# Tilting welding turntable, 1,200 kg

**Who needs it**
- Repair workshops of state railways and city transport bodies, which buy through framework tenders.
- Their welders crawl round bogie frames, hubs and flanges. They need the work tilted until the seam lies flat, then turned under the torch.
- The tender asks for drives and wear parts that more than one supplier can replace for ten years.

**Work and motion**
- Payload 1,200 kg, its centre up to 200 mm off the turning axis and 250 mm above the table.
- Table at least 1,050 mm across, for the workshops' M16 clamping bolts.
- Tilt under power from level to at least 105°; 90° in no more than one minute.
- Endless turning both ways, adjustable from 0.1 to 0.75 rpm.
- Work of 1,500 mm diameter turns with the table vertical, on a flat floor without a pit.
- The load stays where it is when power fails or the emergency stop is pressed.
- Welding current of 500 A returns from the turning work without harming bearings.

**Place**
- Floor space at most 1,800 x 1,700 mm; level table no higher than 1,250 mm.
- Mass at most 1,600 kg, for a 2 t workshop crane.
- Stands unanchored on the floor.
- Indoors, with spatter and grinding dust; IP21.
- 400 V three-phase, 50 Hz, 16 A supply; electrical equipment to EN 60204-1.
- The operator controls it by hand from beside the work.

**Volume, cost and maker**
- 150 a year.
- Factory cost at most €8,000.
- The maker is a steel fabricator with a machine shop. There is no money for patterns or dies. Only one machine takes a whole frame, and its hours are scarce.

The designer's answer:

## What 1,200 kg does to two axes

The work weighs 11.8 kN. I put the table's face 245 mm above the tilt axis, so the load's centre lies 495 above that axis and 200 to the side: a lever of √(495² + 200²) = 534 mm. The torque peaks at 68° of tilt, at 11.8 × 0.534 = 6.3 kN m. The table plate adds about 0.5 (213 kg × 9.81 × 0.233 m), so the tilt must master 6.8 kN m.

Turning is worst with the table vertical: 11.8 × 0.2 = 2.4 kN m. The turning bearing also sees up to 4.7 kN m of overturning, from a lever of 400 mm to its raceway.

## Where the tilt axis goes

| Option | At the brief's limits | Result |
|---|---|---|
| Cradle between two walls | the walls share the weight | chosen |
| Arm on one wall | the table's half width alone adds 11.8 × 0.525 = 6.2 kN m of bending in one bearing | heavier wall and bearing |
| Hydraulic tilt | over 105° a crank's lever falls to cos 52.5° = 61% at both ends; needs a pump | lost |
| Gearbox on the trunnion | must give all 6.8 kN m itself | far larger and dearer unit |
| Toothed sector and pinion | gearbox gives 6.8 × 18/172 = 0.71 kN m | chosen |

The axis stands 855 above the floor. Vertical work of 1,500 diameter then clears the floor by 105 and the legs' inner edges by 85. The level table stands at 1,100.

## One sector and a brake that holds it

One module 6 sector, part of a 172-tooth wheel, carries 6.8/0.516 = 13.2 kN at its teeth. Two sectors would halve that, but need a second pinion in step with the first. In bending one is enough: the 18-tooth pinion's root sees about 13,200/(50 × 6 × 0.31) = 142 MPa, and 292 at the drive's 14 kN m limit. The cost target therefore decides for one. Flank pressure is still open: about 475 × √(13,200 × 1.105/(50 × 108)) = 780 MPa, more than the sector's unhardened C45 bears for endless cycles. Its life must be worked out before release, or its teeth hardened.

A 0.75 kW motor gives 5.1 N m. A 400:1 double worm reducer and the sector make 3,822:1. If a little over half is lost, about 9.5 kN m reaches the axis.

I don't rely on the worms to lock. The load can ask at most 6,800/3,822 = 1.8 N m at the motor, and its spring brake holds 8.

The inverter limits the tilt to 14 kN m. At that limit the pinion's key bears 1,465/0.025/(86 × 3.5) = 195 MPa.

The pinion shaft runs in two flange bearings, one on the near wall and one on a bulkhead. Their holes float on the bolts, so the mesh is set by gauge. The reducer rides on the shaft, and a torque arm stops it from turning. Nothing on the bulkhead is machined after welding, which saves hours on the large mill.

Hollow 80 mm trunnions turn in bronze bushes 110 long. With weight and tooth force all one way, the near bush takes about 25 kN: 25,000/(80 × 110) = 2.8 MPa.

Two roller switches end the travel at 0 and 120°. Two degrees later, 75 mm pins meet a post in the far wall. Drive limit and load together give (14 + 6.8)/0.3 = 69 kN. On an 80 mm lever that bends the post to 133 MPa.

## Turning slowly under the torch

A shaft in two bearings 150 apart would load each with 4.7/0.15 = 31 kN and take height under the table. A slewing ring with a 500 mm raceway takes the moment in one flat piece and brings 100 outer teeth.

The same motor drives the same size of reducer, at 300:1. That makes 1,667:1, or 0.84 rpm at 50 Hz; 0.1 rpm needs 6 Hz. About 4.2 kN m is available against 2.4.

An adapter roofs the ring's teeth against spatter. It leaves 30 mm under the faceplate for bolt heads or nuts. A 260 mm hub joins the two with eight M16 screws. At 55 kN each and an oiled joint's friction of 0.1 they grip 8 × 55 × 0.1 × 0.1 = 4.4 kN m. Two 20 mm dowels back them up at the drive's 6.3 kN m limit.

## Getting 500 A off a turning table

A return clamp on the work would wind up its cable, and current through the ring would pit its balls. A brass shaft under the hub therefore runs between two sprung copper-graphite brushes, rated 300 A each. Two 50 mm² leads go to insulated studs on the cradle. A strap bonds cradle to frame, past the bushes.

## A base that stays down unanchored

The load's centre never gets further forward than 534. The front pads reach to 695, so this load cannot tip the machine.

With the load to one side, one front pad carries about 11 kN. At the wall's front the leg bends with 11 × 0.79 = 8.7 kN m. A 90 x 160 box of 6 mm plate has a section modulus of 121 cm³: 72 MPa.

The walls are boxes too, with two 10 mm plates holding each trunnion housing. Lugs at the rear and holes towards the front of the legs take slings.

## Pieces for 150 a year without dies

| Pieces | Material | Process | What it asks of the shape |
|---|---|---|---|
| Legs, walls, bulkhead | S235 | laser, bending, welding | flat plates, plain bends |
| Trunnion housings, cradle bosses | S355 | turned, bored after welding | 2.5 mm a side to spare |
| Bushes | phosphor bronze | turned | flange and bore in one chucking |
| Trunnions | C45 | turned, hardened, ground | plain journal |
| Sector | C45 | flame cut, hobbed | open tooth ends |
| Pinions | 42CrMo4 | turned, hobbed, hardened | keyed bore |
| Faceplate | S235 | flame cut, stress-relieved, milled | 30 plate for 24 finished |
| Adapter, deck | S235 | laser, milled | shallow round seats |
| Earth shaft, brush holders | brass | turned, milled | machined from bar |
| Cabinet | DC01 | laser, bending | two crossed U-shapes |

Motors, reducers, slewing ring, bearings, seals and switchgear are bought in catalogue sizes, which serves the tender's spares clause.

## Cables, assembly and service

The rotation motor's cable enters through the far trunnion's 25 mm bore, so tilting only twists it. Motor cables reach the cabinet through a sleeve in the near wall.

On a hook that ends 107 from the wall, the pendant's cable would hang up to 120 inside the reach of turning 1,500 work. The hook therefore stands 307 out. A collar welded on it keeps the hung loops at least 805 from the machine's middle, 55 clear of the work at every tilt. This costs 137 of floor width, and the cabinet's door opens only 110° before it meets the hung pendant.

1. Weld the frame; bore both housings in one set-up; paint.
2. Fit bushes, pinion shaft, tilt reducer and motor.
3. Fit out the cradle on the bench, lower it between the walls, push in the trunnions and screw them from inside.
4. Fit ring, adapter, hub, brushes and faceplate.
5. Hang the cabinet, lay cables, set the switch dogs, test with load.

A 760 x 480 hatch at the rear opens to the tilt drive. The ring's fixed screws are reached through a table slot and a plugged hole in the adapter.

## Check against the brief

| Target | Result | Verdict |
|---|---|---|
| 1,200 kg at 200/250 | tilt 9.5 against 6.8 kN m; turning 4.2 against 2.4 | to be tested; losses are estimated, and reducer and ring ratings need confirming |
| Table 1,050, M16 | 1,200; slots 20 wide | met |
| Tilt 105°; 90° in 60 s | 120°; 41 s at rated speed | range met; time to be tested under load |
| Endless turning, 0.1 to 0.75 rpm | no wire crosses the ring; 6 to 45 Hz | endless met; speed to be tested at 6 Hz |
| Work 1,500, no pit | least gap 85 to the legs, 55 to the pendant's cable on its hook | met |
| Load holds | 8 N m against 1.8 | brakes suffice; reducers' static ratings to be confirmed |
| 500 A, bearings unharmed | brushes 600 A; the ring itself is not insulated | heating and stray current through the ring to be tested; if any flows there, the hub must be insulated from the adapter |
| Floor 1,800 x 1,700 | 1,588 x 1,654, with the pendant on its hook | met |
| Height 1,250 | 1,100 | met |
| Mass 1,600 kg | about 1,420, estimated | to be weighed |
| Unanchored | centre 161 inside the pads' front edge | met |
| 400 V, 16 A | 2 kW | met |
| IP21, spatter, dust | hatch slots 6 wide; ring's teeth roofed, sector's open | to be tested; a cover for the sector isn't in the model yet |
| EN 60204-1 | stop drops contactor and brakes | to be assessed |
| Hand control | pendant on a cable | met |
| Spares for ten years | drives, ring and brushes bought; bushes turned to drawing | to be agreed with suppliers |
| €8,000 | one sector, catalogue drives, no encoders | not costed; prices, and the large mill's hours for 150 frames a year, are still to be worked out |

Three more points stay open. The near pinion bearing sees 22 kN at the torque limit, close to its static 23.2 kN, and the torque arm's 5.9 kN isn't in that sum yet. Once it is, the limit must come down or the bearing grow if too little is left. Turning speed is read from the inverter, so slip goes unseen; if 0.1 rpm doesn't hold under load, the motor needs an encoder. The turning motor's own fan cools little at 6 Hz: its heating must be worked out, or a separately driven fan added.

design.py (build123d, millimetres) builds the pieces and their assembly, and ends with product, the parts list, where each made piece names the folder of its shop programs. Its other words: bodies: what moves as one, the first standing still; joins: how the copies of a body hold; joints: a tree, each at 0 in the pose drawn; couples: gears, screws, belts and cables; followers: pushed along until they touch; springs: their two ends; cables: drawn only; order: each copy with the way it comes from, and how far; show: about six seconds of the product at work; slack: loose by nature, but captive; carries: the load of its use; yearly: how many are made in a year; spec: the ratings, loads, sizes and flows of such a product; turn: leaves its place by turning; drives: what moves each axis; tools: tool points with their payload. Part 1 of 4:

FILE: design.py
"""Two-axis gear-tilt welding positioner for 1,200 kg. x runs forward along the legs, y along the tilt axis."""

import math
from functools import cache

from build123d import *


# ---- Axes
AXIS_Z = 855  # height of the tilt axis, which lies at x = 0
TILT = 50
TILT_MAX = 120
TURN = 45
PAYLOAD, LOAD_OFF, LOAD_UP = 1200, 200, 250  # kg; its centre lies this far off the table's axis, and above its face

# ---- Base
REAR_X, FRONT_X, NOSE_X = -850, -215, 645  # rear of the body, front of the body, tip of the legs
LEG_Y, LEG_W, LEG_H, LEG_T = 530, 90, 160, 6
NOSE_FROM, NOSE_SLOPE, NOSE_BEND = 462, 31, 8
PAD_L, PAD_W, PAD_T, PAD_XS = 245, 134, 15, (-770, 573)
OUTRIGGER_X, OUTRIGGER_L, OUTRIGGER_W, OUTRIGGER_T = -675, 200, 50, 20
SLEEVE_D, SLEEVE_T, SLEEVE_HOLE = 70, 5, 70.4
LIFT_HOLE = (405, 85)
CROSS, CROSS_T, CROSS_R = 100, 5, 8  # square tubes between the legs
OUTER_Y, INNER_Y, LEG_TOP, LEG_IN = LEG_Y + LEG_W / 2, LEG_Y - LEG_W / 2, PAD_T + LEG_H, LEG_W - 2 * LEG_T

# ---- Body
WALL_T, RIM_T, WALL_R, WALL_LEAN, KNEE_R = 10, 8, 95, 32, 12
PLATE_T, FLOOR_T = 8, 6
FRONT_TOP = 330
TOP_FRONT = -530
CABLE_HOLE = (-330, 285)
LUG_X, LUG_Y, LUG_T, LUG_R, LUG_RISE, LUG_HOLE = -765, 558, 20, 52, 60, 50
HATCH_W, HATCH_H, HATCH_Z, HATCH_LAP, HATCH_T = 760, 480, 600, 30, 2  # service opening in the rear plate
LOUVRE_L, LOUVRE_W, LOUVRE_PITCH = 120, 6, (160, 20)
STOP_D, STOP_R, STOP_ANGLE, OVERRUN = 75, 300, 210, 2  # they bear the drive at its torque limit and the load's weight together, 69 kN
STOP_PIN_OUT, STOP_POST_OUT = 40, 95  # the long lever is the post's, which both plates of the wall hold
HOOK_D, HOOK_L, HOOK_BEND, HOOK_TIP, HOOK_ANGLE, HOOK_Y = 14, 340, 20, 10, 68, 515  # carries the pendant's cable; welded along 50 of the rim
HOOK_COLLAR = (50, 5, 800)  # diameter, thickness, station; it keeps the cable outside the reach of work of 1,500 diameter
TOP_Z, BACK_X = AXIS_Z + WALL_R, REAR_X + PLATE_T

# ---- Trunnions; stations are distances from the middle of the machine
TRUNNION_D, TRUNNION_PLAY, TRUNNION_BORE, TRUNNION_END, TRUNNION_PCD = 80, 0.06, 25, 588, 54
BOSS_D, BOSS_FROM, BOSS_TO, BOSS_BORE = 130, 335, 445, 32
HOUSING_D, HOUSING_BORE, HOUSING_FROM, HOUSING_TO, HOUSING_PCD = 150, 100, 453, 580, 126
BUSH_L, BUSH_FLANGE_D, BUSH_FLANGE_T, BUSH_PRESS = 110, 125, 7.7, 0.09
BUSH_BORE = TRUNNION_D + 0.12  # pressing in closes it by 0.08, which leaves 0.1 to run
GREASE_AT, GREASE_D, GREASE_GROOVE_W, GREASE_GROOVE_D, GREASE_RELIEF_D = 16, 4, 6, 84, 98.5
SEAL_W = 10  # rotary shaft seal 80 x 100 x 10
COVER_T, COVER_BORE = 6, 82
WELD_GAP = 0.4  # on the diameter, where a boss is welded into a plate
EDGE = 1  # lead-in chamfers
EDGE_BREAK = 0.4  # cut edges that lie open to the hand are broken by this at 45 degrees before painting

# ---- Limit switches and angle dial
DISC_D, DISC_T = 150, 8
DOG_T, DOG_IN, DOG_NOSE, DOG_HALF, DOG_FLAT, DOG_SLOT_R, DOG_SLOT, DOG_SCREWS = 12, 46, 90, 22, 4, 61, 12, 6
DOG_LEAD = 6.2  # so far short of its roller a dog has pressed it 2 mm, and the switch opens; at the stop it is 3.2 mm
SWITCH_ANGLE, SWITCH_SIDE, SWITCH_W, SWITCH_L, SWITCH_T, SWITCH_FROM, SWITCH_HOLES = 216, 23, 80, 45, 24, 112, 22
ROLLER_D, ROLLER_AT, PLUNGER_TRAVEL, SWITCH_ENTRY = 12, 90, 5, (125, 50)
BLOCK_L, BLOCK_W, BLOCK_T = 45, 90, 16
DIAL_T, DIAL_STEP, DIAL_TICKS = 1.5, 5, (8, 14)
POINTER_T, POINTER_TIP, POINTER_W = 4, 70, 16

# ---- Gears: module 6, 20 degrees
MODULE, PRESSURE, BACKLASH = 6, 20, 0.25  # backlash of each wheel
SECTOR_TEETH, RING_TEETH, PINION_TEETH = 172, 100, 18
SECTOR_T, SECTOR_CHORD, SECTOR_NOTCH = 50, 12, 156  # the notch clears the boss's 8 mm fillet weld
SECTOR_SCREWS = [(u, w) for u in (-300, -150, 150, 300) for w in (-28, -178)]
SECTOR_DOWELS, DOWEL_D, DOWEL_L, DOWEL_SEAT = [(-60, -178), (60, -178)], 16, 60, 15.96
PINION_FACE, PINION_HUB, PINION_BORE, PINION_SET, SET_SCREW_L = 55, 84, 50, 13, 12
PINION_L, TURN_PINION_L, PINION_RECESS = 115, 70, (68, 6)  # the flange bearing's inner ring reaches into the tilt pinion's recess
# Keys DIN 6885: width, height, length, depth in shaft and hub. At the tilt's torque limit their flanks bear 195 MPa at most.
PINION_KEY, TURN_KEY, DRIVE_KEY, KEY_FROM = (14, 9, 100, 5.5, 3.8), (14, 9, 63, 5.5, 3.8), (12, 8, 140, 5, 3.3), 3
FIT = 0.02  # shafts under their keyed hubs
END_PLATE_D, END_PLATE_T = 62, 10
TILT_PINION_ANGLE, TURN_PINION_ANGLE = 215, 140
COLLAR_D, CENTRE_D = 58, 5  # tilt shaft
REDUCER_Y, BULKHEAD_Y, BULKHEAD_T, BULKHEAD_HOLE = -180, -242, 15, 125  # the pinion passes through the hole on its way in
BULKHEAD = [(-298, 487), (-447, 700)]  # its free corners, clear of the cradle's sweep
BULKHEAD_LAND, BULKHEAD_SNIPE = 10, 10  # at the front plate: room for the bead above it, and for the floor's seam under it
ARCH_X, ARCH_W, ARCH_H = -340, 80, 160  # the motor cables' way through its foot
BEARING_PAD, BEARING_PAD_T, BEARING_HOLE = 150, 15, 65

# ---- Torque arm: the tilt reducer rides on its shaft, and only this keeps it from turning
ARM_L, ARM_T, ARM_ANGLE, ARM_SLOT = 250, 8, 260, 10  # its bolt stands in a slot that points at the shaft
ARM_EYE, ARM_RUBBER, ARM_SLEEVE, ARM_BORE = (60, 36), (50, 34), (28, 40), 16.2  # diameter, length
ARM_SPACER_D, ARM_SPACER_L = 50, REDUCER_Y - BULKHEAD_Y - (ARM_T + ARM_SLEEVE[1]) / 2

# ---- Guards round the pinions: x points to the mesh
GUARD_D, GUARD_L, GUARD_T, GUARD_OPEN, GUARD_GAP, GUARD_LID_T, GUARD_LID_HOLE, GUARD_SCREWS = 220, 140, 10, 62, 6, 5, 92, (100, 155)
GUARD_PORTS = [(TILT_PINION_ANGLE - 270, 30, 18), (180, 45.6, 8)]  # for the flange bearing's nipple and grub screws: angle, height, diameter
FENCE_D, FENCE_T, FENCE_H, FENCE_OPEN, FENCE_SCREWS = 210, 10, 60, 63, (90, 180, 270)
FENCE_LID_D, FENCE_LID_T, FENCE_LID_GAP = 220, 4, 4

# ---- Cradle: x and z are measured from the tilt axis, z along the table's axis
CRADLE_REAR, CRADLE_FRONT, CRADLE_Y, DECK_Z, DECK_T, SIDE_T = -415, 370, 380, 125, 25, 20
CRADLE_KNEE, CRADLE_BOTTOM, CRADLE_LEAN, END_T, END_BEND = -100, -215, 30, 10, 15
DECK_HOLE, SEAT_DEPTH, SEAT_IN = 130, 5, 400
BELLY_T, BELLY_SCREWS, BELLY_WINDOW = 3, (-300, -20, 260), (-138, 230, 190)  # window: middle, length, width
UNDER_DECK = DECK_Z - DECK_T
CRADLE_IN = (CRADLE_KNEE - CRADLE_BOTTOM) * math.tan(math.radians(CRADLE_LEAN))

# ---- Slewing ring, four-point ball, external teeth
RACE_D, RING_BORE, RING_H, RING_T, RING_GAP, BALL_D, BALLS = 500, 420, 56, 44, 1, 20, 48
RING_IN_PCD, RING_OUT_PCD, RING_SCREWS = 452, 550, 20
RING_PORT_ANGLE, RING_NIPPLE, FITTING_L = 63, (180, 40), 24  # grease comes up through the deck, by a tube from a nipple on the plain side
RING_Z, SEAT_OUT, ADAPTER_PILOT = DECK_Z - SEAT_DEPTH, RACE_D - RING_GAP + 0.1, RACE_D + RING_GAP - 0.1

# ---- Table
TABLE_D, TABLE_T, FACE_Z, TABLE_BORE = 1200, 24, 245, 50
SLOTS, SLOT_W, SLOT_FROM, SLOT_TO = 6, 20, 145, 530  # for M16 clamping bolts
MARK_PITCH, MARKS, MARK_DEPTH = 90, range(2, 7), 1.5  # centring rings
TABLE_PCD, TABLE_SCREWS = 200, 8
LOW_HEAD_H, LOW_RECESS = 9, 10  # DIN 7984 M16; 12 of plate stay under the heads
TABLE_DOWEL_D, TABLE_DOWEL_SEAT, TABLE_DOWEL_UP, TABLE_DOWEL_HOLE = 20, 19.96, 12, 14  # two back up the screws' grip, with 32 kN each at the peak torque
TABLE_DOWEL_SLIP = 20.1
SKIRT_D, SKIRT_H, SKIRT_T = 1175, 40, 10
ADAPTER_D, ADAPTER_T, ADAPTER_STEP, ADAPTER_BORE = 630, 20, 5, 130
PLUG_D, PLUG_PITCH, PLUG_L = 16, 1.5, 10
HUB_D, HUB_SPIGOT, HUB_PILOT, HUB_RECESS = 260, 12, 10, 4
HUB_SEAT_D, HUB_SEAT = 262, 2  # machined seats for the hub, in adapter and faceplate
SPIGOT_PLAY = 0.06
ADAPTER_Z = RING_Z + RING_H - ADAPTER_STEP
HUB_Z = ADAPTER_Z + ADAPTER_T - HUB_SEAT
HUB_T = FACE_Z - TABLE_T + HUB_SEAT - HUB_Z

# ---- Weld return, 600 A
EARTH_D, EARTH_L = 80, 155
BOARD_W, BOARD_L, BOARD_T, BOARD_HOLE, BOARD_SCREWS = 130, 330, 15, 100, (104, 290)
BRUSH_W, BRUSH_H, BRUSH_END, BRUSH_POCKET, BRUSH_PLAY = 32, 50, 100, 8, 0.2
HOLDER_W, HOLDER_H, HOLDER_FROM, HOLDER_TO, HOLDER_BACK, HOLDER_R, HOLDER_SCREWS = 60, 58, 44, 154, 14, 6.5, (46, 70)
PIGTAIL_SLOT = (82, 44, 12)  # middle, length, width
SPRING_D, SPRING_WIRE, SPRING_COILS, SPRING_FREE, BRUSH_TRAVEL = 20, 1.8, 11, 84, 15
TERMINAL_AT, TERMINAL_W, TERMINAL_H, TERMINAL_T = (-190, 30), 150, 80, 10
TERMINAL_WINDOW, TERMINAL_SCREWS, STUD_PITCH = (90, 44), (124, 54), 46
LINK_L, LINK_W, LINK_T, NUT_H, WASHER_T = 84, 36, 5, 10.8, 2.5
LUG_PALM, LUG_PALM_T, LUG_L, LUG_TUBE, LUG_BORE = 22, 2.5, 38, 12.4, 10  # cable lug 50 mm2, M12
BOND_R, BOND_ANGLE, FRAME_BOND = 110, 345, (-60, 700)  # ends of the strap across the tilt axis, on the plain side and the far wall

# ---- Double worm reducer 050/110: z = 0 is its mounting face, z its output axis
GEAR_W, GEAR_FOOT, GEAR_HEAD, GEAR_T, GEAR_RIB = 252, 127.5, 167.5, 148, 14
GEAR_SPIGOT, GEAR_PROUD, GEAR_PCD, GEAR_FACE = 130, 3.5, 165, 200
GEAR_BORE, GEAR_SLEEVE = 42, 65
WORM_Y, WHEEL_D, WORM_D, WORM_JOURNAL = 110, 175, 44, 35
STAGE_X, STAGE_Y, STAGE_W, STAGE_HALF, STAGE_HEAD, STAGE_FLANGE, STAGE_FLANGE_T = 226, 50, 85, 60, 84, 105, 10
STAGE_WHEEL_D, STAGE_WORM_D, STAGE_JOURNAL = 76, 23, 34
MAIN_RATIO, TILT_STAGE_RATIO, TURN_STAGE_RATIO = 40, 10, 7.5
SHAFT_IN = GEAR_T + 2 * GEAR_PROUD - 2  # length of a pinion shaft in the hollow output

# ---- IEC 80 B14 motor: z = 0 is its flange's face
MOTOR_P, MOTOR_LA, MOTOR_PCD, MOTOR_N, MOTOR_T = 120, 12, 100, 80, 3
MOTOR_D, MOTOR_E, MOTOR_F, MOTOR_GA, MOTOR_KEY = 19, 40, 6, 21.5, 30
MOTOR_AC, MOTOR_LB, MOTOR_AD, MOTOR_BOX = 156, 237, 124, 98
MOTOR_FINS, MOTOR_BOX_Z, MOTOR_ENTRY_Y = (-42, -175), -102, 97
MOTOR_RPM = 1400
BRAKE_D, BRAKE_L, BRAKE_PCD, BRAKE_DISC, BRAKE_ROOM = 103, 43, 90, 7, 48

# ---- Flange bearing UCF210. Its 16 holes float on M12 bolts, so that the mesh can be set
UCF_A, UCF_W, UCF_E, UCF_HOLE, UCF_G, UCF_HUB, UCF_I = 143, 112, 111, 16, 18, 40, 22
UCF_SEAT, UCF_B, UCF_SHORT, UCF_BO, UCF_RIM = 90, 51.6, 19, 24, 62.5
GRUB_D, GRUB_L, GRUB_PITCH, GRUB_Z, GRUB_ANGLES = 10, 10, 1.25, UCF_I - UCF_SHORT + UCF_B - 9, (0, 120)

# ---- Cabinet: x and y are measured from the middle of its back, z out from the wall
CABINET_AT, CABINET_W, CABINET_H, CABINET_D, SHEET, SHEET_R = (-442.5, 587.5), 555, 715, 215, 1.5, 1.5
DOOR_W, DOOR_H, DOOR_GAP, DOOR_DEPTH, DOOR_OPEN = 485, 642, 2.5, 15.5, 110  # the hung pendant ends its travel; it opens further once that is off its hook
SEAT_ANGLE, SEAT_T, SEAT_LAP, GASKET_T, GASKET_W = 20, 2, 2.5, 6, 12  # the door's edge sinks 2 into the foam
HINGE_D, HINGE_L, HINGE_PIN, HINGE_LIFT, HINGE_Y, HINGE_Z = 12, 60, 7, 22, 213, 6
METER_AT, METER_W, METER_H, METER_CUT, METER_DEPTH = (-92, 170), 96, 48, (92, 45), 60  # DIN 43700
KNOB_AT, KNOB_D, KNOB_H, POT_HOLE = (-100, 108), 28, 16, 8.3
ISOLATOR_AT, ISOLATOR_W, ISOLATOR_SCREWS, ISOLATOR_KNOB, ISOLATOR_HOLE, ISOLATOR_DEPTH = (143, 156), 88, 68, 78, 13, 62
LOCK_AT, LOCK_W, LOCK_H, LOCK_PIVOT, LOCK_SCREW, LOCK_HOLE = (-192, 0), 34, 110, 32, -36, 22
LOCK_CAM, CAM_W, CAM_WING, CAM_RAMP, CAM_T = 47, 18, 14, 4, 3  # its leading edge is bent back, and draws the door in against its gasket
PADLOCK_D, PADLOCK_R, PADLOCK_PITCH = 8, 22, 40  # three holes in the isolator's knob
INLET_AT, INLET_HOLE, INLET_SCREWS, INLET_T = (-250, 110), 50, 60, 6  # in the rear side: height, distance from the wall
CLINCH_D, CLINCH_H, CLINCH_HOLE, CLINCH_SHANK = 8.7, 2, 6.4, 0.9  # self-clinching nuts M5 for the inlet
SOCKET_AT, SOCKET_HOLE = (-332, 50), 28.4  # in the front side: height, distance from the wall
GLAND_AT, GLAND_HOLE = (190, 130), 16.4  # in the floor: x, distance from the wall
BACKPLATE_W, BACKPLATE_H, BACKPLATE_T, BACKPLATE_Y, POST_L, POST_GRID = 440, 530, 4, 25, 15, (400, 490)
RAIL_L, RAIL_W, RAIL_H, RAIL_YS, RAIL_SCREWS = 360, 35, 7.5, (190, -165), 330  # EN 60715 top-hat rail
BREAKER_X, SUPPLY_X, CONTACTOR_X, TERMINALS_X = -125, -55, 10, 70
# Switchgear: width, height, depth of its shoulders, depth, height of its nose, poles
BREAKER, SUPPLY, CONTACTOR = (54, 85, 44, 70, 45, 3), (72, 90, 32, 55, 45, 4), (45, 77, 60, 86, 45, 4)
TERMINALS = (144, 56, 35, 42, 20, 18)
INVERTER_XS, INVERTER_Y, INVERTER_SIZE, INVERTER_SCREWS = (15, 135), 10, (100, 151, 116), (89, 140)  # tilt, rotation
CARD_AT, CARD_W, CARD_H, CARD_T, CARD_SCREWS, CARD_POST = (-130, 10), 150, 100, 1.6, (140, 90), 10
CARD_PLUGS = {"J1": (-55, 38), "J2": (-35, -38), "J3": (19, -38), "J4": (21, 38), "J5": (51, 38), "J6": (41, -38), "J7": (57, -38), "J8": (-36, 38)}
PLATE_STUDS, DOOR_STUD, SHELL_STUD, FRAME_STUD = [(-120, -215), (150, -105)], (205, 280), (-120, -290), (430, 300)  # protective earth
RING_LUG, LOCK_WASHER_T = (11, 1, 22, 6, 4.2, 6.4), 0.7  # 4 mm2, M6: sizes in the order of the weld return's lug
LOOM_D, LOOM_RISE, LOOM_BASE, LOOM_ON_WALL, LOOM_ON_DOOR = 20, 14, 25, (-50, 110), (205, 170)  # clips each side of the hinge
LOOM_BOW, LOOM_BENDS = (75, 120), (35, 50, 80)  # slack for the open door, from the wall's clip: toward the door and across; heights of its bends
GROMMET_D, GROMMET_T, GROMMET_GRIP = 90, 3, 1
SLEEVE_WAYS = {"earth": (-14, -10, 4), "tilt": (12, 12, 10), "brake": (-10, 15, 6), "rotation": (13, -12, 10)}  # place in the sleeve, diameter
ENTRY_AT = (CABLE_HOLE[0] - CABINET_AT[0], CABLE_HOLE[1] - CABINET_AT[1])
PLATE_Z = SHEET + POST_L + BACKPLATE_T
OPENING_W, OPENING_H = DOOR_W + 2 * DOOR_GAP, DOOR_H + 2 * DOOR_GAP

# ---- Pendant: z = 0 is its lower end
PENDANT_AT, PENDANT_LEAN = (-139, -900, 162), 7
PENDANT_W, PENDANT_D, PENDANT_H, PENDANT_NECK, PENDANT_BOOT = 50, 70, 345, 385, 515
BUTTON_D, BUTTON_H, BUTTON_FIRST, BUTTON_PITCH, LAMP_D, LAMP_Z, MUSHROOM_Z, MUSHROOM_D = 28, 9, 38, 41, 22, 272, 305, 40

# ---- P-clip for a 10 mm cable
CLIP_D, CLIP_W, CLIP_T, CLIP_LINER, CLIP_HX, CLIP_LEAN = 10, 12, 0.8, 1.5, 13, 25
WALL_CLIPS, FLOOR_CLIPS, CRADLE_CLIP = [(-190, 700), (-300, 480)], [(-330, -60), (-330, 260)], (-110, -146)

# ---- Screws by size: pitch, clearance hole, socket head, counterbore and its depth, across flats, hexagon head's height, washer, pan head
PITCH = {3: 0.5, 4: 0.7, 5: 0.8, 6: 1, 8: 1.25, 10: 1.5, 12: 1.75, 16: 2}
CLEAR = {3: 3.4, 4: 4.5, 5: 5.5, 6: 6.6, 8: 9, 10: 11, 12: 13.5, 16: 17.5}
HEAD = {4: 7, 5: 8.5, 6: 10, 8: 13, 10: 16, 12: 18, 16: 24}
COUNTERBORE, RECESS = {10: 18, 12: 20, 16: 26}, {10: 11, 12: 13, 16: 17}
FLATS = {6: 10, 12: 18, 16: 24}
HEXAGON_H = {6: 4, 12: 7.5, 16: 10}
WASHER = {6: (6.4, 12, 1.6), 8: (8.4, 16, 1.6), 12: (13, 24, WASHER_T), 16: (17, 30, 3)}
PAN = {3: (5.6, 2.4), 4: (8, 3.1), 5: (9.5, 3.7), 6: (12, 4.6)}
SINK = 2.24  # ISO 10642 head, in diameters

UP, DOWN = (Align.CENTER, Align.CENTER, Align.MIN), (Align.CENTER, Align.CENTER, Align.MAX)


def polar(r, angle, about=(0, 0)):
    return about[0] + r * math.cos(math.radians(angle)), about[1] + r * math.sin(math.radians(angle))


def bolt_circle(d, count, start=0, about=(0, 0)):
    return [polar(d / 2, start + k * 360 / count, about) for k in range(count)]


def corners(w, h, about=(0, 0)):
    return [(about[0] + i * w / 2, about[1] + j * h / 2) for i, j in ((-1, -1), (1, -1), (1, 1), (-1, 1))]


def at(points, z):
    return [(x, y, z) for x, y in points]


def pitch_radius(teeth):
    return MODULE * teeth / 2


# ---- Places and hole patterns that several pieces share
TILT_PINION = polar(pitch_radius(SECTOR_TEETH + PINION_TEETH), TILT_PINION_ANGLE, (0, AXIS_Z))
TURN_PINION = polar(pitch_radius(RING_TEETH + PINION_TEETH), TURN_PINION_ANGLE)
TILT_PINION_Y = -CRADLE_Y - (SECTOR_T + PINION_FACE) / 2  # its outer face
SHOULDER_Y = REDUCER_Y - GEAR_PROUD  # where the tilt shaft leaves its reducer
COLLAR_FROM, COLLAR_TO = SHOULDER_Y - BULKHEAD_Y + 1, SHOULDER_Y - TILT_PINION_Y - PINION_L
GEAR_HOLES = bolt_circle(GEAR_PCD, 8, 22.5)
ARM_BOLT = polar(ARM_L, ARM_ANGLE, TILT_PINION)
TURN_GEAR_HOLES = [p for p in bolt_circle(GEAR_PCD, 8, 22.5, TURN_PINION) if math.hypot(*p) > pitch_radius(RING_TEETH) + 15]  # the six beside the ring
GUARD_LOW, GUARD_WINDOW = INNER_Y - CRADLE_Y - SECTOR_T - GUARD_GAP, SECTOR_T + 2 * GUARD_GAP
LID_HOLES = [polar((GUARD_D - GUARD_T) / 2, a) for a in GUARD_SCREWS]
FENCE_HOLES = [polar((FENCE_D - FENCE_T) / 2, a) for a in FENCE_SCREWS]
FENCE_THREADS = [polar((FENCE_D - FENCE_T) / 2, TURN_PINION_ANGLE + 180 + a, TURN_PINION) for a in FENCE_SCREWS]
GUARD_HOLES = [(x, side * y) for side in (1, -1) for x, y in LID_HOLES]
GREASE_MID = BUSH_L / 2
UCF_HOLES = corners(UCF_E, UCF_E, TILT_PINION)
TRUNNION_HOLES = bolt_circle(TRUNNION_PCD, 4, 45)
COVER_HOLES = bolt_circle(HOUSING_PCD, 4, 45)
RING_IN_HOLES, RING_OUT_HOLES = bolt_circle(RING_IN_PCD, RING_SCREWS), bolt_circle(RING_OUT_PCD, RING_SCREWS)
RING_PORT, PLUG_AT = polar(RING_IN_PCD / 2, RING_PORT_ANGLE), (RING_IN_PCD / 2, 0)
TABLE_HOLES, TABLE_DOWELS = bolt_circle(TABLE_PCD, TABLE_SCREWS, 22.5), bolt_circle(TABLE_PCD, 2)
CRADLE_BOND = polar(BOND_R, BOND_ANGLE)
HATCH_HOLES = [(i * (HATCH_W + HATCH_LAP) / 2, j * (HATCH_H + HATCH_LAP) / 2) for i in (-1, 0, 1) for j in (-1, 0, 1) if i or j]
POST_HOLES = corners(*POST_GRID, (0, BACKPLATE_Y))
CABINET_HOLES = [(CABINET_AT[0] + x, CABINET_AT[1] + y) for x, y in POST_HOLES]
RAIL_HOLES = [(side * RAIL_SCREWS / 2, y) for y in RAIL_YS for side in (-1, 1)]
INVERTER_HOLES = [hole for x in INVERTER_XS for hole in corners(*INVERTER_SCREWS, (x, INVERTER_Y))]
INLET_HOLES = corners(INLET_SCREWS, INLET_SCREWS)
SWITCH_MID = SWITCH_FROM + SWITCH_L / 2
BLOCK_HOLES = [(0, side * SWITCH_SIDE + k * SWITCH_HOLES / 2) for side in (-1, 1) for k in (-1, 1)]
SWITCH_SPREAD = math.degrees(math.atan2(SWITCH_SIDE, ROLLER_AT + 2)) + DOG_LEAD
DOG_ANGLES = (SWITCH_ANGLE - SWITCH_SPREAD, SWITCH_ANGLE + SWITCH_SPREAD + TILT_MAX)  # on the cam disc
DOG_HOLES = [polar(DOG_SLOT_R, a + side * DOG_SCREWS) for a in DOG_ANGLES for side in (-1, 1)]
STOP_SPREAD = 2 * math.degrees(math.asin(STOP_D / 2 / STOP_R))
FRAME_STOP = polar(STOP_R, STOP_ANGLE, (0, AXIS_Z))
CRADLE_STOPS = [polar(STOP_R, a) for a in (STOP_ANGLE - STOP_SPREAD - OVERRUN, STOP_ANGLE + STOP_SPREAD + TILT_MAX + OVERRUN)]
CARD_HOLES = corners(*CARD_SCREWS) + [(0, side * CARD_SCREWS[1] / 2) for side in (-1, 1)]
CARD_POSTS = [(CARD_AT[0] + x, CARD_AT[1] + y) for x, y in CARD_HOLES]
MOTOR_HOLES = bolt_circle(MOTOR_PCD, 4, 45)
BELLY_HOLES = [(x, side * (CRADLE_Y - SIDE_T / 2)) for x in BELLY_SCREWS for side in (-1, 1)]
HOLDER_MID = (HOLDER_FROM + HOLDER_TO) / 2
HOLDER_HOLES = corners(*HOLDER_SCREWS, (0, HOLDER_MID))
STUDS = [(-STUD_PITCH / 2, 0), (STUD_PITCH / 2, 0)]
SPRING_L = HOLDER_TO - HOLDER_BACK - BRUSH_END + BRUSH_POCKET


# ---- Middle lines of the bent plates, and the inside radius of each bend
def leg_edge(inset):
    """Corners of a leg's top and nose, from its rear end to the foot pad."""
    slope, x = math.radians(NOSE_SLOPE), NOSE_X - inset
    knee = (NOSE_FROM - inset * math.tan(slope / 2), LEG_TOP - inset)
    return [(REAR_X, knee[1]), knee, (x, knee[1] - (x - knee[0]) * math.tan(slope)), (x, PAD_T)]


def wall_edge(inset):
    """Corners of a side wall's top and front, from the rear plate to the leg."""
    r, x = WALL_R - inset, FRONT_X - inset
    lean = math.radians(WALL_LEAN)
    return [(BACK_X, AXIS_Z + r), (r * math.tan(math.pi / 4 + lean / 2), AXIS_Z + r), (x, AXIS_Z + (x * math.cos(lean) - r) / math.sin(lean)), (x, LEG_TOP)]


LEG_LINE = leg_edge(LEG_T / 2)
RIM_LINE, RIM_RADII = wall_edge(RIM_T / 2), [WALL_R - RIM_T, KNEE_R]
END_LINE = [(-END_T / 2, UNDER_DECK), (-END_T / 2, CRADLE_KNEE + END_T / 2 * math.tan(math.radians(CRADLE_LEAN / 2)))]
END_LINE.append(polar((END_LINE[1][1] - CRADLE_BOTTOM - END_T / 2) / math.cos(math.radians(CRADLE_LEAN)), -90 - CRADLE_LEAN, END_LINE[1]))
SHELL_LINE = [(s * (CABINET_W - SHEET) / 2, z) for s, z in ((-1, CABINET_D - SHEET), (-1, SHEET / 2), (1, SHEET / 2), (1, CABINET_D - SHEET))]
FRONT_LINE = [(s * (CABINET_H - SHEET) / 2, z) for s, z in ((-1, 0), (-1, CABINET_D - SHEET / 2), (1, CABINET_D - SHEET / 2), (1, 0))]
DOOR_LINE = [(s * (DOOR_W - SHEET) / 2, z) for s, z in ((-1, -DOOR_DEPTH), (-1, -SHEET / 2), (1, -SHEET / 2), (1, -DOOR_DEPTH))]


# ---- Features that many pieces use
def through(points, d, z=0):
    with Locations(*at(points, z)):
        Hole(d / 2)


def tapped(places, d, depth):
    """Blind tapped holes; the tap drill goes three pitches further."""
    with Locations(*places):
        Cylinder(d / 2, depth, align=DOWN, mode=Mode.SUBTRACT)
        Cylinder((d - PITCH[d]) / 2, depth + 3 * PITCH[d], align=DOWN, mode=Mode.SUBTRACT)


def counterbored(points, d, z):
    with Locations(*at(points, z)):
        CounterBoreHole(CLEAR[d] / 2, COUNTERBORE[d] / 2, RECESS[d])


def countersunk(points, d, z):
    with Locations(*at(points, z)):
        CounterSinkHole(CLEAR[d] / 2, SINK * d / 2, counter_sink_angle=90)


def keyway(key, d, z):
    """A round-ended keyway on the +x side of a shaft along z."""
    w, _, length, depth, _ = key
    with BuildSketch(Plane.YZ.offset(d / 2 - depth)) as slot:
        with Locations((0, z)):
            SlotOverall(length, w, rotation=90)
    extrude(slot.sketch, amount=depth, mode=Mode.SUBTRACT)


def half_section(points):
    """The (radius, z) outline of a turned piece."""
    with BuildSketch(Plane.XZ, mode=Mode.PRIVATE) as section:
        Polygon(*points, align=None)
    return section.sketch


def bent_section(line, t, radii, plane=Plane.XZ):
    """The section of a plate that is bent along a middle line."""
    with BuildLine(mode=Mode.PRIVATE) as middle:
        FilletPolyline(*line, radius=[r + t / 2 for r in radii])
    with BuildSketch(plane, mode=Mode.PRIVATE) as section:
        for edge in middle.edges():
            ends = [edge @ k + (edge % k).cross(Vector(0, 0, side * t / 2)) for side in (1, -1) for k in (0, 0.5, 1)]
            with BuildLine():
                for a, b, c in (ends[:3], ends[3:]):
                    Line(a, c) if edge.geom_type == GeomType.LINE else ThreePointArc(a, b, c)
                Line(ends[0], ends[3])
                Line(ends[2], ends[5])
            make_face()
    return section.sketch


def gear_outline(teeth):
    """Involute teeth with the root radius that a hob leaves; one is centred on +x."""
    r, alpha, corner = pitch_radius(teeth), math.radians(PRESSURE), MODULE * (0.2 + 3 / teeth)
    base, root, tip = r * math.cos(alpha), r - 1.25 * MODULE, r + MODULE
    involute = lambda a: math.tan(a) - a
    half = lambda rho: rho * ((math.pi * MODULE / 2 - BACKLASH) / (2 * r) + involute(alpha) - involute(math.acos(base / rho)))
    point = lambda rho, width: polar(rho, math.degrees(width / rho))
    low = root + corner * (1 if base > root else 1 - math.sin(alpha))
    foot = max(base, low)
    radii, toe = [foot + (tip - foot) * (k / 5) ** 1.5 for k in range(6)], half(foot) + corner * math.cos(alpha)
    with BuildLine(mode=Mode.PRIVATE) as tooth:
        for side in (-1, 1):
            Spline(*[point(rho, side * half(rho)) for rho in radii])
            if foot > low:
                Line(point(low, side * half(foot)), point(foot, side * half(foot)))
            RadiusArc(point(low, side * half(foot)), point(root, side * toe), side * 1.35 * corner)
        RadiusArc(point(tip, -half(tip)), point(tip, half(tip)), -tip)
        RadiusArc(point(root, toe), point(root, 2 * math.pi * root / teeth - toe), -root)
    edges = Wire(tooth.edges()).order_edges()
    return Face(Wire([edge.rotate(Axis.Z, k * 360 / teeth) for k in range(teeth) for edge in edges]))


def plate(w, h, t):
    with BuildPart() as piece:
        Box(w, h, t, align=UP)
    return piece.part


# ======== Frame. Upright plates are drawn in their own x and y, which are the machine's x (or y) and z.
def make_leg_side():
    with BuildPart() as side:
        with BuildSketch():
            with BuildLine():
                FilletPolyline(*leg_edge(0), radius=NOSE_BEND + LEG_T)
                Polyline((NOSE_X, PAD_T), (REAR_X, PAD_T), (REAR_X, LEG_TOP))
            make_face()
        extrude(amount=LEG_T)
        through([LIFT_HOLE], SLEEVE_HOLE)
    return side.part


def make_leg_top():
    with BuildPart() as top:
        extrude(bent_section(LEG_LINE, LEG_T, [NOSE_BEND] * 2), amount=LEG_IN / 2, both=True)
    return top.part


def make_leg_bottom():
    return plate(NOSE_X - LEG_T - REAR_X, LEG_IN, LEG_T)


def make_leg_cap():
    return plate(LEG_IN, LEG_H - 2 * LEG_T, LEG_T)


def make_foot_pad():
    return plate(PAD_L, PAD_W, PAD_T)


def make_outrigger():
    return plate(OUTRIGGER_W, OUTRIGGER_L, OUTRIGGER_T)


def make_sleeve():
    with BuildPart() as sleeve:
        Cylinder(SLEEVE_D / 2, LEG_W)
        Hole(SLEEVE_D / 2 - SLEEVE_T)
    return sleeve.part


def make_cross_tube():
    with BuildPart() as tube:
        with BuildSketch(Plane.XZ):
            RectangleRounded(CROSS, CROSS, CROSS_R)
            RectangleRounded(CROSS - 2 * CROSS_T, CROSS - 2 * CROSS_T, CROSS_R - CROSS_T, mode=Mode.SUBTRACT)
        extrude(amount=INNER_Y, both=True)
    return tube.part


def make_wall_plate(*holes):
    """holes: (places, diameter) beside those of the trunnion and the cable sleeve."""
    with BuildPart() as wall:
        with BuildSketch():
            with BuildLine():
                FilletPolyline(*wall_edge(0), radius=[WALL_R, KNEE_R])
                Polyline((FRONT_X, LEG_TOP), (BACK_X, LEG_TOP), (BACK_X, TOP_Z))
            make_face()
        extrude(amount=WALL_T)
        for points, d in ([(0, AXIS_Z)], HOUSING_D + WELD_GAP / 2), ([CABLE_HOLE], SLEEVE_HOLE), *holes:
            through(points, d)
    return wall.part


def make_near_outer_plate():
    return make_wall_plate((CABINET_HOLES, 6))


def make_near_inner_plate():
    return make_wall_plate(([TILT_PINION], BEARING_HOLE), (UCF_HOLES, CLEAR[12]))


def make_far_inner_plate():
    return make_wall_plate(([FRAME_STOP], STOP_D + WELD_GAP), ([FRAME_BOND], 12))


def make_far_outer_plate():
    return make_wall_plate(([FRAME_STOP], STOP_D + WELD_GAP), (WALL_CLIPS, 5))


def make_wall_rim():
    with BuildPart() as rim:
        extrude(bent_section(RIM_LINE, RIM_T, RIM_RADII), amount=LEG_W / 2 - WALL_T, both=True)
    return rim.part


def make_bearing_pad():
    with BuildPart() as pad:
        Box(BEARING_PAD, BEARING_PAD, BEARING_PAD_T, align=UP)
        Hole(BEARING_HOLE / 2)
        through(corners(UCF_E, UCF_E), 12)
    return pad.part


def make_front_plate():
    return plate(2 * INNER_Y, FRONT_TOP - LEG_TOP + CROSS, PLATE_T)


def make_floor_plate():
    with BuildPart() as floor:
        with Locations(((BACK_X + FRONT_X - PLATE_T) / 2, 0)):
            Box(FRONT_X - PLATE_T - BACK_X, 2 * INNER_Y, FLOOR_T, align=UP)
        through(FLOOR_CLIPS, 5)
    return floor.part


def make_top_plate():
    return plate(TOP_FRONT - BACK_X, 2 * INNER_Y, FLOOR_T)


def make_rear_plate():
    with BuildPart() as rear:
        with BuildSketch():
            with Locations((0, (TOP_Z + LEG_TOP) / 2)):
                Rectangle(2 * OUTER_Y, TOP_Z - LEG_TOP)
            with Locations((0, HATCH_Z)):
                RectangleRounded(HATCH_W, HATCH_H, HATCH_LAP, mode=Mode.SUBTRACT)
        extrude(amount=PLATE_T)
        through([(x, HATCH_Z + y) for x, y in HATCH_HOLES], 6)
    return rear.part


def make_service_cover():
    with BuildPart() as cover:
        with BuildSketch():
            RectangleRounded(HATCH_W + 2 * HATCH_LAP, HATCH_H + 2 * HATCH_LAP, HATCH_LAP / 2)
            with GridLocations(*LOUVRE_PITCH, 3, 6):
                SlotOverall(LOUVRE_L, LOUVRE_W, mode=Mode.SUBTRACT)
        extrude(amount=HATCH_T)
        through(HATCH_HOLES, CLEAR[6])
    return cover.part


def make_bulkhead():
    """It spans both cross tubes and is welded to the rear and the front plate, which take the tilt drive's reaction."""
    front, floor = FRONT_X - PLATE_T, LEG_TOP + FLOOR_T
    with BuildPart() as bulkhead:
        with BuildSketch():
            Polygon((BACK_X, floor), (front - BULKHEAD_SNIPE, floor), (front, floor + BULKHEAD_SNIPE), (front, FRONT_TOP - BULKHEAD_LAND), *BULKHEAD,
                (BACK_X, BULKHEAD[-1][1]), align=None)
            with Locations((ARCH_X, floor)):
                SlotOverall(2 * ARCH_H, ARCH_W, rotation=90, mode=Mode.SUBTRACT)
            with Locations(ARM_BOLT):
                SlotCenterToCenter(ARM_SLOT, CLEAR[16], rotation=ARM_ANGLE, mode=Mode.SUBTRACT)
        extrude(amount=BULKHEAD_T)
        through([TILT_PINION], BULKHEAD_HOLE)
        through(UCF_HOLES, UCF_HOLE)
    return bulkhead.part


def make_arm_spacer():
    with BuildPart() as spacer:
        Cylinder(ARM_SPACER_D / 2, ARM_SPACER_L, align=UP)
        Hole(CLEAR[16] / 2)
    return spacer.part


def make_lifting_lug():
    with BuildPart() as lug:
        with BuildSketch():
            Rectangle(2 * LUG_R, LUG_RISE, align=(Align.CENTER, Align.MAX))
            Circle(LUG_R)
        extrude(amount=LUG_T)
        Hole(LUG_HOLE / 2)
    return lug.part


def make_stop_pin(wall, out):
    """It goes right through a wall of this thickness, and is welded on both faces."""
    with BuildPart() as pin:
        Cylinder(STOP_D / 2, wall + out, align=UP)
    return pin.part


def make_cable_hook():
    with BuildPart() as hook:
        with BuildLine(Plane.XZ):
            FilletPolyline((0, 0), (HOOK_L + HOOK_BEND, 0), (HOOK_L + HOOK_BEND, HOOK_BEND + HOOK_TIP), radius=HOOK_BEND)
        with BuildSketch(Plane.YZ):
            Circle(HOOK_D / 2)
        sweep()
    return hook.part


def make_switch_block():
    with BuildPart() as block:
        Box(BLOCK_L, BLOCK_W, BLOCK_T, align=UP)
        through(BLOCK_HOLES, 4)
    return block.part


# ======== Tilt joint. Round pieces stand on their inner end, with z pointing out of the machine.
def make_trunnion_housing():
    length, r, bore = HOUSING_TO - HOUSING_FROM, HOUSING_D / 2, HOUSING_BORE / 2
    with BuildPart() as housing:
        Cylinder(r, length, align=UP)
        Hole(bore)
        chamfer(housing.edges().filter_by(GeomType.CIRCLE), EDGE)
        tapped(at(COVER_HOLES, length), 6, 14)
        with Locations(Location((0, r, GREASE_AT), (-90, 0, 0))):
            Cylinder(3, 10, align=DOWN, mode=Mode.SUBTRACT)  # M6, for the grease nipple
            Cylinder(2.5, r, align=DOWN, mode=Mode.SUBTRACT)
    return housing.part


def make_bush():
    """Grease runs from the nipple along the relief outside, and through the hole into the groove inside."""
    r, bore, flange, groove, relief = (HOUSING_BORE + BUSH_PRESS) / 2, BUSH_BORE / 2, BUSH_FLANGE_D / 2, GREASE_GROOVE_D / 2, GREASE_RELIEF_D / 2
    first, low, high = GREASE_AT - GREASE_GROOVE_W / 2, GREASE_MID - GREASE_GROOVE_W / 2, GREASE_MID + GREASE_GROOVE_W / 2
    with BuildPart() as bush:
        revolve(half_section([
            (bore + EDGE, -BUSH_FLANGE_T), (flange, -BUSH_FLANGE_T), (flange, 0), (r, 0), (r, first), (relief, first), (relief, high), (r, high),
            (r, BUSH_L - 2 * EDGE), (r - EDGE, BUSH_L), (bore + EDGE, BUSH_L), (bore, BUSH_L - EDGE),
            (bore, high), (groove, high), (groove, low), (bore, low), (bore, EDGE - BUSH_FLANGE_T)]))
        with Locations(Location((0, 0, GREASE_MID), (-90, 0, 0))):
            Cylinder(GREASE_D / 2, flange, align=UP, mode=Mode.SUBTRACT)
    return bush.part


def make_trunnion():
    length = TRUNNION_END - CRADLE_Y + SIDE_T
    with BuildPart() as trunnion:
        Cylinder((TRUNNION_D - TRUNNION_PLAY) / 2, length, align=UP)
        chamfer(trunnion.edges().filter_by(GeomType.CIRCLE), 2 * EDGE)
        Hole(TRUNNION_BORE / 2)
        tapped([Location(p, (180, 0, 0)) for p in at(TRUNNION_HOLES, 0)], 12, 24)
        tapped(at(TRUNNION_HOLES, length), 6, 16)
    return trunnion.part


def make_trunnion_cap():
    with BuildPart() as cap:
        Cylinder(HOUSING_D / 2, COVER_T, align=UP)
        Hole(COVER_BORE / 2)
        countersunk(COVER_HOLES, 6, COVER_T)
    return cap.part


def make_cam_disc():
    with BuildPart() as disc:
        Cylinder(DISC_D / 2, DISC_T, align=UP)
        countersunk(TRUNNION_HOLES, 6, DISC_T)
        through(DOG_HOLES, 5)
    return disc.part


def make_dog():
    with BuildPart() as dog:
        with BuildSketch():
            with BuildLine():
                RadiusArc(polar(DOG_IN, -DOG_HALF), polar(DOG_IN, DOG_HALF), -DOG_IN)
                RadiusArc(polar(DOG_NOSE, -DOG_FLAT), polar(DOG_NOSE, DOG_FLAT), -DOG_NOSE)
                for side in (-1, 1):
                    Polyline(polar(DOG_IN, side * DOG_HALF), polar(DISC_D / 2, side * DOG_HALF), polar(DOG_NOSE, side * DOG_FLAT))
            make_face()
            SlotArc(Edge.make_circle(DOG_SLOT_R, start_angle=-DOG_SLOT, end_angle=DOG_SLOT), CLEAR[5], mode=Mode.SUBTRACT)
        extrude(amount=DOG_T)
    return dog.part


def dial_ticks():
    """Angle and length of each tick; the pointer stands at the first when the table is level."""
    return [(180 - SWITCH_ANGLE - tilt, DIAL_TICKS[tilt % 30 == 0]) for tilt in range(0, TILT_MAX + 1, DIAL_STEP)]


def make_dial():
    with BuildPart() as dial:
        Cylinder(DISC_D / 2, DIAL_T, align=UP)
        Hole((TRUNNION_BORE + 1) / 2)
        through(TRUNNION_HOLES, CLEAR[6])
        for angle, length in dial_ticks():
            with Locations(Rot(0, 0, angle) * Pos(DISC_D / 2 - 1 - length / 2, 0, DIAL_T)):
                Box(length, 0.2, 0.3, align=DOWN, mode=Mode.SUBTRACT)
    return dial.part


def make_pointer():
    half = SWITCH_SIDE - SWITCH_HOLES / 2 + POINTER_W / 2
    with BuildPart() as pointer:
        with BuildSketch():
            Polygon((POINTER_TIP - SWITCH_MID, -1), (-POINTER_W, -half), (POINTER_W / 2, -half), (POINTER_W / 2, half), (-POINTER_W, half),
                (POINTER_TIP - SWITCH_MID, 1), align=None)
        extrude(amount=POINTER_T)
        through(BLOCK_HOLES[1:3], CLEAR[4])
    return pointer.part


# ======== Gearing
def make_sector():
    with BuildPart() as sector:
        with BuildSketch():
            add(gear_outline(SECTOR_TEETH))
            split(bisect_by=Plane.XZ.offset(-SECTOR_CHORD))
            Circle(SECTOR_NOTCH / 2, mode=Mode.SUBTRACT)
            Rectangle(SECTOR_NOTCH, SECTOR_NOTCH, align=(Align.CENTER, Align.MIN), mode=Mode.SUBTRACT)
        extrude(amount=SECTOR_T)
        counterbored(SECTOR_SCREWS, 16, SECTOR_T)
        through(SECTOR_DOWELS, DOWEL_D)
    return sector.part


def make_keyed_pinion(length, recess=None):
    with BuildPart() as pinion:
        extrude(gear_outline(PINION_TEETH), amount=PINION_FACE)
        Cylinder(PINION_HUB / 2, length, align=UP)
        if recess:
            Cylinder(recess[0] / 2, recess[1], align=UP, mode=Mode.SUBTRACT)
        Hole(PINION_BORE / 2)
        chamfer(pinion.edges().filter_by(GeomType.CIRCLE).filter_by(lambda e: abs(e.radius - PINION_BORE / 2) < 0.01), EDGE)
        Box(PINION_BORE / 2 + PINION_KEY[4], PINION_KEY[0], length, align=(Align.MIN, Align.CENTER, Align.MIN), mode=Mode.SUBTRACT)
    return pinion.part


def make_pinion():
    with BuildPart() as pinion:
        add(make_keyed_pinion(PINION_L, PINION_RECESS))
        with Locations(Location((0, 0, PINION_L - PINION_SET), (0, 90, 0))):
            Cylinder(4, PINION_HUB, align=UP, mode=Mode.SUBTRACT)  # M8 set screw on the key
    return pinion.part


def make_turn_pinion():
    return make_keyed_pinion(TURN_PINION_L)


def shaft_outline(steps):
    """(radius, z) along a stepped shaft; steps: (diameter, length) from its end in the reducer. z = 0 is its first shoulder."""
    points, z = [], -SHAFT_IN
    for k, (d, length) in enumerate(steps):
        rises, falls = k == 0 or d > steps[k - 1][0], k == len(steps) - 1 or d > steps[k + 1][0]
        points += [(d / 2 - EDGE / 2, z), (d / 2, z + EDGE / 2)] if rises else [(d / 2, z)]
        z += length
        points += [(d / 2, z - EDGE / 2), (d / 2 - EDGE / 2, z)] if falls else [(d / 2, z)]
    return points


TILT_SHAFT = [(GEAR_BORE - FIT, SHAFT_IN), (PINION_BORE - FIT, COLLAR_FROM), (COLLAR_D, COLLAR_TO - COLLAR_FROM), (PINION_BORE - FIT, SHOULDER_Y + INNER_Y - COLLAR_TO)]
TURN_SHAFT = [(GEAR_BORE - FIT, SHAFT_IN), (PINION_BORE - FIT, TURN_PINION_L - EDGE)]


def key_middle(key, shoulder):
    return shoulder + KEY_FROM + key[2] / 2


def make_pinion_shaft(steps, key, shoulder, tap_both):
    """shoulder: where the pinion's hub bears."""
    outline = shaft_outline(steps)
    with BuildPart() as shaft:
        end = outline[-1][1]
        revolve(half_section([(0, -SHAFT_IN), *outline, (CENTRE_D / 2, end), (0, end - CENTRE_D / 2 / math.tan(math.radians(30)))]))
        keyway(DRIVE_KEY, GEAR_BORE, -SHAFT_IN / 2)
        keyway(key, PINION_BORE, key_middle(key, shoulder))
        tapped([Location((0, 0, -SHAFT_IN), (180, 0, 0))] + [Location((0, 0, end))] * tap_both, 12, 24)
    return shaft.part


def make_tilt_shaft():
    return make_pinion_shaft(TILT_SHAFT, PINION_KEY, COLLAR_TO, False)


def make_turn_shaft():
    return make_pinion_shaft(TURN_SHAFT, TURN_KEY, 0, True)


def make_end_plate():
    with BuildPart() as end:
        Cylinder(END_PLATE_D / 2, END_PLATE_T, align=UP)
        countersunk([(0, 0)], 12, END_PLATE_T)
    return end.part


def make_pinion_guard():
    """A drum round the tilt pinion and its bearing; the sector runs through its window."""
    r = GUARD_D / 2
    with BuildPart() as guard:
        Cylinder(r, GUARD_L, align=UP)
        Hole(r - GUARD_T)
        with BuildSketch(Plane.XY.offset(GUARD_LOW)):
            Polygon((0, 0), polar(3 * r, -GUARD_OPEN), polar(3 * r, GUARD_OPEN), align=None)
        extrude(amount=GUARD_WINDOW, mode=Mode.SUBTRACT)
        for angle, z, d in GUARD_PORTS:
            with Locations(Rot(0, 0, angle) * Location((0, 0, z), (0, 90, 0))):
                Cylinder(d / 2, GUARD_D, align=UP, mode=Mode.SUBTRACT)
        tapped(at(GUARD_HOLES, GUARD_L), 5, 10)
    return guard.part


def make_guard_lid():
    """One half; the other is the same, turned over."""
    with BuildPart() as lid:
        with BuildSketch():
            Circle(GUARD_D / 2)
            Circle(GUARD_LID_HOLE / 2, mode=Mode.SUBTRACT)
            with Locations((0, 0.5)):
                Rectangle(GUARD_D, GUARD_D, align=(Align.CENTER, Align.MIN), mode=Mode.INTERSECT)
        extrude(amount=GUARD_LID_T)
        through(LID_HOLES, CLEAR[5])
    return lid.part


def make_pinion_fence():
    with BuildPart() as fence:
        with BuildSketch(Plane.XZ.rotated((0, 0, FENCE_OPEN))):
            with Locations(((FENCE_D - FENCE_T) / 2, 0)):
                Rectangle(FENCE_T, FENCE_H)
        revolve(revolution_arc=360 - 2 * FENCE_OPEN)
        through(FENCE_HOLES, CLEAR[5])
    return fence.part


def make_fence_lid():
    with BuildPart() as lid:
        with BuildSketch():
            Circle(FENCE_LID_D / 2)
            with Locations((pitch_radius(RING_TEETH + PINION_TEETH), 0)):
                Circle(ADAPTER_D / 2 + FENCE_LID_GAP, mode=Mode.SUBTRACT)
        extrude(amount=FENCE_LID_T)
        countersunk(FENCE_HOLES, 5, FENCE_LID_T)
    return lid.part


# ======== Cradle
def make_deck():
    with BuildPart() as deck:
        with Locations(((CRADLE_REAR + CRADLE_FRONT) / 2, 0)):
            Box(CRADLE_FRONT - CRADLE_REAR, 2 * CRADLE_Y, DECK_T, align=UP)
        with BuildSketch(Plane.XY.offset(DECK_T)):  # seat and pilot of the slewing ring
            Circle(SEAT_OUT / 2)
            Circle(SEAT_IN / 2, mode=Mode.SUBTRACT)
        extrude(amount=-SEAT_DEPTH, mode=Mode.SUBTRACT)
        Hole(DECK_HOLE / 2)
        through([TURN_PINION], GEAR_SPIGOT)
        counterbored(TURN_GEAR_HOLES, 10, DECK_T)
        through(RING_IN_HOLES, 12)
        through(corners(*BOARD_SCREWS), 8)
        through([RING_PORT], 6)
        tapped(at(FENCE_THREADS, DECK_T), 5, 18)
    return deck.part

def make_cradle_side(*holes):
    with BuildPart() as side:
        with BuildSketch():
            Polygon((CRADLE_REAR, UNDER_DECK), (CRADLE_REAR, CRADLE_KNEE), (CRADLE_REAR + CRADLE_IN, CRADLE_BOTTOM),
                    (CRADLE_FRONT - CRADLE_IN, CRADLE_BOTTOM), (CRADLE_FRONT, CRADLE_KNEE), (CRADLE_FRONT, UNDER_DECK), align=None)
        extrude(amount=SIDE_T)
        for points, d in ([(0, 0)], BOSS_D + WELD_GAP), *holes:
            through(points, d)
        tapped([Location((x, CRADLE_BOTTOM, SIDE_T / 2), (90, 0, 0)) for x in BELLY_SCREWS], 6, 16)
    return side.part


def make_sector_side():
    return make_cradle_side((SECTOR_SCREWS, 16), (SECTOR_DOWELS, DOWEL_SEAT))


def make_plain_side():
    with BuildPart() as side:
        add(make_cradle_side((CRADLE_STOPS, STOP_D + WELD_GAP), ([RING_NIPPLE], 6), ([CRADLE_BOND], 12)))
        tapped([(*CRADLE_CLIP, SIDE_T)], 5, 10)
    return side.part


def make_rear_end():
    with BuildPart() as end:
        extrude(bent_section(END_LINE, END_T, [END_BEND]), amount=CRADLE_Y - SIDE_T, both=True)
    return end.part


def make_front_end():
    with BuildPart() as end:
        add(make_rear_end())
        with BuildSketch(Plane.YZ):
            with Locations(TERMINAL_AT):
                RectangleRounded(*TERMINAL_WINDOW, END_T)
            with Locations(*corners(*TERMINAL_SCREWS, TERMINAL_AT)):
                Circle(3)
        extrude(amount=-END_T, mode=Mode.SUBTRACT)
    return end.part


def make_cradle_boss():
    length, r, bore, floor = BOSS_TO - BOSS_FROM, BOSS_D / 2, TRUNNION_D / 2, CRADLE_Y - SIDE_T - BOSS_FROM
    with BuildPart() as boss:
        revolve(half_section([(BOSS_BORE / 2, 0), (r - EDGE, 0), (r, EDGE), (r, length - EDGE), (r - EDGE, length), (bore + EDGE, length), (bore, length - EDGE),
            (bore, floor), (BOSS_BORE / 2, floor)]))
        through(TRUNNION_HOLES, CLEAR[12])
    return boss.part


def make_cradle_cover():
    with BuildPart() as cover:
        with BuildSketch():
            with Locations(((CRADLE_REAR + CRADLE_FRONT) / 2, 0)):
                RectangleRounded(CRADLE_FRONT - CRADLE_REAR - 2 * CRADLE_IN, 2 * CRADLE_Y - 2, 5)
            with Locations((BELLY_WINDOW[0], 0)):  # the motor's fan breathes outside
                RectangleRounded(*BELLY_WINDOW[1:], 20, mode=Mode.SUBTRACT)
        extrude(amount=BELLY_T)
        through(BELLY_HOLES, CLEAR[6])
    return cover.part


# ======== Table
def make_faceplate():
    with BuildPart() as table:
        Cylinder(TABLE_D / 2, TABLE_T, align=DOWN)
        Hole(TABLE_BORE / 2)
        with BuildSketch():
            with PolarLocations((SLOT_FROM + SLOT_TO) / 2, SLOTS):
                SlotOverall(SLOT_TO - SLOT_FROM, SLOT_W)
        extrude(amount=-TABLE_T, mode=Mode.SUBTRACT)
        chamfer(table.edges().group_by(Axis.Z)[-1] + [table.faces().sort_by(Axis.Z)[0].outer_wire().edge()], EDGE)
        with BuildSketch(Plane.XZ):
            for r in (k * MARK_PITCH for k in MARKS):
                Polygon((r - MARK_DEPTH, 0), (r, -MARK_DEPTH), (r + MARK_DEPTH, 0), align=None)
        revolve(mode=Mode.SUBTRACT)
        with Locations(*TABLE_HOLES):
            CounterBoreHole(CLEAR[16] / 2, COUNTERBORE[16] / 2, LOW_RECESS)
        with Locations((0, 0, -TABLE_T)):
            Cylinder(HUB_SEAT_D / 2, HUB_SEAT, align=UP, mode=Mode.SUBTRACT)
        with Locations(*at(TABLE_DOWELS, HUB_SEAT - TABLE_T)):
            Cylinder(TABLE_DOWEL_SLIP / 2, TABLE_DOWEL_HOLE, align=UP, mode=Mode.SUBTRACT)
    return table.part


def make_skirt():
    with BuildPart() as skirt:
        Cylinder(SKIRT_D / 2, SKIRT_H)
        Hole(SKIRT_D / 2 - SKIRT_T)
    return skirt.part


def make_adapter():
    with BuildPart() as adapter:
        Cylinder(ADAPTER_PILOT / 2, ADAPTER_T, align=UP)  # pilot in the slewing ring
        with Locations((0, 0, ADAPTER_STEP)):
            Cylinder(ADAPTER_D / 2, ADAPTER_T - ADAPTER_STEP, align=UP)
        Hole(ADAPTER_BORE / 2)
        with Locations((0, 0, ADAPTER_T)):
            Cylinder(HUB_SEAT_D / 2, HUB_SEAT, align=DOWN, mode=Mode.SUBTRACT)
        countersunk(RING_OUT_HOLES, 12, ADAPTER_T)
        through(TABLE_HOLES, 16)
        through(TABLE_DOWELS, TABLE_DOWEL_SLIP)
        through([PLUG_AT], PLUG_D)
    return adapter.part


def make_table_hub():
    r, spigot, pilot, recess, top = HUB_D / 2, (TABLE_BORE - SPIGOT_PLAY) / 2, (ADAPTER_BORE - SPIGOT_PLAY) / 2, EARTH_D / 2, HUB_T + HUB_SPIGOT
    with BuildPart() as hub:
        revolve(half_section([(0, HUB_RECESS - HUB_PILOT), (recess, HUB_RECESS - HUB_PILOT), (recess, -HUB_PILOT), (pilot - EDGE, -HUB_PILOT),
            (pilot, EDGE - HUB_PILOT), (pilot, 0), (r - EDGE, 0), (r, EDGE),
                              (r, HUB_T - EDGE), (r - EDGE, HUB_T), (spigot, HUB_T), (spigot, top - EDGE), (spigot - EDGE, top), (0, top)]))
        counterbored([(0, 0)], 16, top)
        through(TABLE_HOLES, CLEAR[16])
        through(TABLE_DOWELS, TABLE_DOWEL_SEAT)
    return hub.part


# ======== Weld return
def make_earth_shaft():
    with BuildPart() as shaft:
        Cylinder((EARTH_D - SPIGOT_PLAY) / 2, EARTH_L, align=DOWN)
        chamfer(shaft.edges().filter_by(GeomType.CIRCLE), EDGE)
        tapped([(0, 0, 0)], 16, 32)
    return shaft.part


def make_brush_board():
    with BuildPart() as board:
        Box(BOARD_W, BOARD_L, BOARD_T, align=UP)
        Hole(BOARD_HOLE / 2)
        through(corners(*BOARD_SCREWS), CLEAR[8])
        through([(side * x, side * y) for x, y in HOLDER_HOLES for side in (-1, 1)], 6)
    return board.part


def make_brush_holder():
    with BuildPart() as holder:
        with Locations((0, HOLDER_MID)):
            Box(HOLDER_W, HOLDER_TO - HOLDER_FROM, HOLDER_H, align=DOWN)
        with BuildSketch():
            RectangleRounded(BRUSH_W + BRUSH_PLAY, 2 * (HOLDER_TO - HOLDER_BACK), HOLDER_R)
        extrude(amount=-BRUSH_H - BRUSH_PLAY, mode=Mode.SUBTRACT)
        with BuildSketch():
            with Locations((0, PIGTAIL_SLOT[0])):
                SlotOverall(*PIGTAIL_SLOT[1:], rotation=90)
        extrude(amount=-HOLDER_H, mode=Mode.SUBTRACT)
        through(HOLDER_HOLES, CLEAR[6])
        with Locations(Location((0, HOLDER_TO, -(BRUSH_H + BRUSH_PLAY) / 2), (-90, 0, 0))):
            Cylinder(6, HOLDER_BACK, align=DOWN, mode=Mode.SUBTRACT)  # M12: the terminal bolt, whose tip centres the spring
    return holder.part


def make_brush_spring():
    with BuildPart() as spring:
        Cylinder(SPRING_D / 2, SPRING_L, align=UP)
        Hole(SPRING_D / 2 - SPRING_WIRE)
    return spring.part
